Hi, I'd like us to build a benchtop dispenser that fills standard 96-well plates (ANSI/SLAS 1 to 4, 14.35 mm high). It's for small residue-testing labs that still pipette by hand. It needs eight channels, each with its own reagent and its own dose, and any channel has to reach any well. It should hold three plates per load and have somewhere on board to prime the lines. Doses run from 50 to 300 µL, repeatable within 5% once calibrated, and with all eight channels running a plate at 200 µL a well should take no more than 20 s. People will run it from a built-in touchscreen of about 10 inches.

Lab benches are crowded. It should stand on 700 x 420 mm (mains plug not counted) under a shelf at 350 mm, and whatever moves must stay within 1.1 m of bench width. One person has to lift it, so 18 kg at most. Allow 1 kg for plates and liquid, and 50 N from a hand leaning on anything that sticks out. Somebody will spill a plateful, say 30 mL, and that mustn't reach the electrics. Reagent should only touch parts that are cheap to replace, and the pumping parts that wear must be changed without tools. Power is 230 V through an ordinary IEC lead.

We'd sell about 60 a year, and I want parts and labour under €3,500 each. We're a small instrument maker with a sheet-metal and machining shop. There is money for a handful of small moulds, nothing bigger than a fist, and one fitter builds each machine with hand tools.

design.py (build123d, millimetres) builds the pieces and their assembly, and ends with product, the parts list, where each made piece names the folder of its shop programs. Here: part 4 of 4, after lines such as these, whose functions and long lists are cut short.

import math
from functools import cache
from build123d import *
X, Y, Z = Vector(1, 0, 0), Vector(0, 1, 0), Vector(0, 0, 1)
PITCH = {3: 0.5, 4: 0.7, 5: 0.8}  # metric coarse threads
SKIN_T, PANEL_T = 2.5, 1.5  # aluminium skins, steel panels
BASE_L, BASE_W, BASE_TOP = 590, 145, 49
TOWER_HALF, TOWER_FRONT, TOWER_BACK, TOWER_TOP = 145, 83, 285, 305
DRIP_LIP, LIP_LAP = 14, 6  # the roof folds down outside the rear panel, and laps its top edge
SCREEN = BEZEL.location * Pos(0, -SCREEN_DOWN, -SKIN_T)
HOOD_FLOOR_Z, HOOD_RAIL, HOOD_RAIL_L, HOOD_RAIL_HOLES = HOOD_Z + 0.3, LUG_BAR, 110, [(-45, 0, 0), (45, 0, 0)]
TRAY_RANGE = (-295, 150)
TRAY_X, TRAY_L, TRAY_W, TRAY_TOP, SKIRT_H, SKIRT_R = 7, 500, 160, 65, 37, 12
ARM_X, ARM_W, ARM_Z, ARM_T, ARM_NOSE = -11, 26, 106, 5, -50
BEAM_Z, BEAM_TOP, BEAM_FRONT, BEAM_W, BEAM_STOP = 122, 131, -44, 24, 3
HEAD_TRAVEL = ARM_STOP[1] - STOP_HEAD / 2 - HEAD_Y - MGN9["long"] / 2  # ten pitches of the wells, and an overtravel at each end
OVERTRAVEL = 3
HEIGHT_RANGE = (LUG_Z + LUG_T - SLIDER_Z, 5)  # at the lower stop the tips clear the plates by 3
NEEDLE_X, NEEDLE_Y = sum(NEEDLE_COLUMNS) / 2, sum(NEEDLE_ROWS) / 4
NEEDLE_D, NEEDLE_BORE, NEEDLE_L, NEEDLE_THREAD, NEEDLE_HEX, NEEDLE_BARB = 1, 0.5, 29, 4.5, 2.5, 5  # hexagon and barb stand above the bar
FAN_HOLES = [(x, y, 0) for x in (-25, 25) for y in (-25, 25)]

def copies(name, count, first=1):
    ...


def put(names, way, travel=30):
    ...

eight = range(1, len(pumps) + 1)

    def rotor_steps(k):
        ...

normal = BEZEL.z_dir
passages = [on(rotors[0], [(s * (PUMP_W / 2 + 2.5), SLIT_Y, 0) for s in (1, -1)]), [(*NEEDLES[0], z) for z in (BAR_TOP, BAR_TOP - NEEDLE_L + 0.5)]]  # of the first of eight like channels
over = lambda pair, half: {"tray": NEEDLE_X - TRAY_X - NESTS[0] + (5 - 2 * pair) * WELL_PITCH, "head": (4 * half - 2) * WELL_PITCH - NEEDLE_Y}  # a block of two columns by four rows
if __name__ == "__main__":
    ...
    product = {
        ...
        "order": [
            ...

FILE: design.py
            {"group": "shell", "steps": [
                {"put": ["Right wall-1"]}, put("Left wall-1", -X, 40), put("Roof-1", Z), put(copies("Hood rail", 3), -Z), put(copies("Shell stud", 4), -normal), put(copies("Shell stud", 2, 5), -X),
                put([*copies("Shell stud", 6, 7), "Earth stud-1"], X), put(copies("Loom stud", 2), -Z),
                put(copies("Panel nut", 6), -Y, 10), put("USB socket-1", -X), put(copies("Flange nut", 2, 5), -X, 12),
                put(copies("Standoff", 6), X), put("Controller-1", X), put(copies("Board screw", 6), X),
                *[{"put": names, "path": [list(-normal * 10), [0, 12, 0], [0, 0, -150]]} for names in (["Screen gasket-1"], ["Screen glass-1", "Screen module-1"])],
                *[{"put": copies("Screen clamp", 2, first), "path": [list(-normal * 10), [inward, 0, 0], [0, 0, -150]]} for first, inward in ((1, -5), (3, 5))], put(copies("Flange nut", 4), -normal, 12),
                put("Stop button-1", -X, 40), put("Button nut-1", X, 40),
                {"put": ["@pump plate"], "path": [[-40, 0, 0], [0, 0, -300]]}, put(copies("Right side screw", 2), X), put(copies("Loom clip", 2), -Z), put(copies("Loom nut", 2), -Z)]},
            put("@shell", Z, 310), put(copies("Plate screw", 2), -Z), put(copies("Left side screw", 2), -X), put("Earth terminal-7", X), put("Earth nut-4", X),
            {"group": "hood floor", "steps": [{"put": ["Hood floor-1"]}, put("Wall stud-2", -Y), put(copies("Clip nut", 3), Z, 10)]},
            {"put": ["@hood floor"], "path": [[0, 0, -4.5], [0, -60, 0], [55, 0, 0], [0, -100, 0]]}, put(copies("Hood screw", 8), -Z), put(copies("Hood screw", 2, 9), -Y),
            put("Earth terminal-10", Y, 15), put("Earth nut-6", Y, 15), put(copies("Line clip", 3), -Z), put(copies("Line clip screw", 3), -Z),
            put(copies("Wall clip", 6), X), put(copies("Line clip screw", 6, 4), X),
            *[{"group": f"body {k}", "steps": [{"put": [f"Pump body-{k}"]}, put(f"Cap insert-{k}", X, 10)]} for k in eight], *[put(f"@body {k}", X) for k in eight], put(copies("Pump screw", 16), X),
            *[step for k in eight for step in rotor_steps(k)],
            {"put": copies("Pump tube", 8), "in_place": "threaded"}, put(copies("Union", 16)[::2], -Y, 10), put(copies("Union", 16)[1::2], Y, 10),  # each tube is laid over its rollers
            put(copies("Pump cap", 8), X), put(copies("Pump cap screw", 8), X), {"put": copies("Pump bed", 8), "path": [[0, 0, 20.5], [30, 0, 0]]},
            {"group": "rear panel", "steps": [
                {"put": ["Rear panel-1"]}, put("Mains inlet-1", Y, 40), put(copies("Inlet screw", 2), Y), put(copies("Inlet nut", 2), -Y), put(copies("Inlet receptacle", 3), -Y),
                put("Mains clip screw-1", Y), put("Mains clip-1", -Y), put("Mains clip nut-1", -Y),
                put("Fan-1", -Y), *[put(name, X * math.copysign(1, p[0]), 12) for name, p in zip(copies("Fan nut", 4), FAN_HOLES)], put(copies("Fan screw", 4), Y),
                put("Panel earth screw-1", Y), *[put(name, -Y) for name in ("Earth terminal-1", "Earth nut-1", "Earth terminal-2", "Earth terminal-3", "Earth nut-2")], put("Power supply-1", -Y), put(copies("Supply screw", 4), Y)]},
            {"put": ["@rear panel"], "path": [[0, 0, -LIP_LAP - 1], [0, 60, 0]]}, put(copies("Panel screw", 6), Y),
            put("Trough-1", Z, 18), {"put": copies("Microplate", 3), "path": [[0, 0, 10], [0, -130, 0]]},
        ],
        "show": [
            {"move": {"knob": 360 * HEIGHT_RANGE[0] / PITCH[5], "head": HEAD_TRAVEL - OVERTRAVEL, "tray": TRAY_RANGE[0] + OVERTRAVEL}, "seconds": 1.6},
            {"move": {"head": -NEEDLE_Y, **{f"pump {k}": 720 for k in eight}}, "seconds": 0.6},
            *[step for n, stop in enumerate(((0, 0), (0, 1), (1, 1), (1, 0), (2, 0))) for step in (
                {"move": over(*stop), "seconds": 0.3 if n else 1.8}, {"move": {f"pump {k}": 1080 + 360 * n for k in eight}, "seconds": 0.25})],
        ],
        "spec": {"size": [BASE_L, TOWER_BACK + TRAY_W / 2, TOWER_TOP], "grams": 16000, "volts": 230, "watts": 200,
                 "loads": [{"on": name, "newtons": 50, "way": list(way), "at": list(spot)} for name, way, spot in (
                     ("Arm beam-1", -Z, (ARM_X, BEAM_FRONT, BEAM_TOP)), ("Tray skin-1", -Z, (TRAY_X - TRAY_L / 2 + 10, 0, TRAY_TOP)), ("Base cover-1", -Z, (0, 0, BASE_TOP)),
                     ("Screen glass-1", -normal, (SCREEN * Pos(0, 0, SKIN_T)).position), ("Hood floor-1", Z, (0, 0, HOOD_FLOOR_Z)))],
                 "flows": [{"of": "water", "bar": 1, "in": list(inlet), "out": list(outlet), "bore": NEEDLE_BORE} for inlet, outlet in passages]},
    }
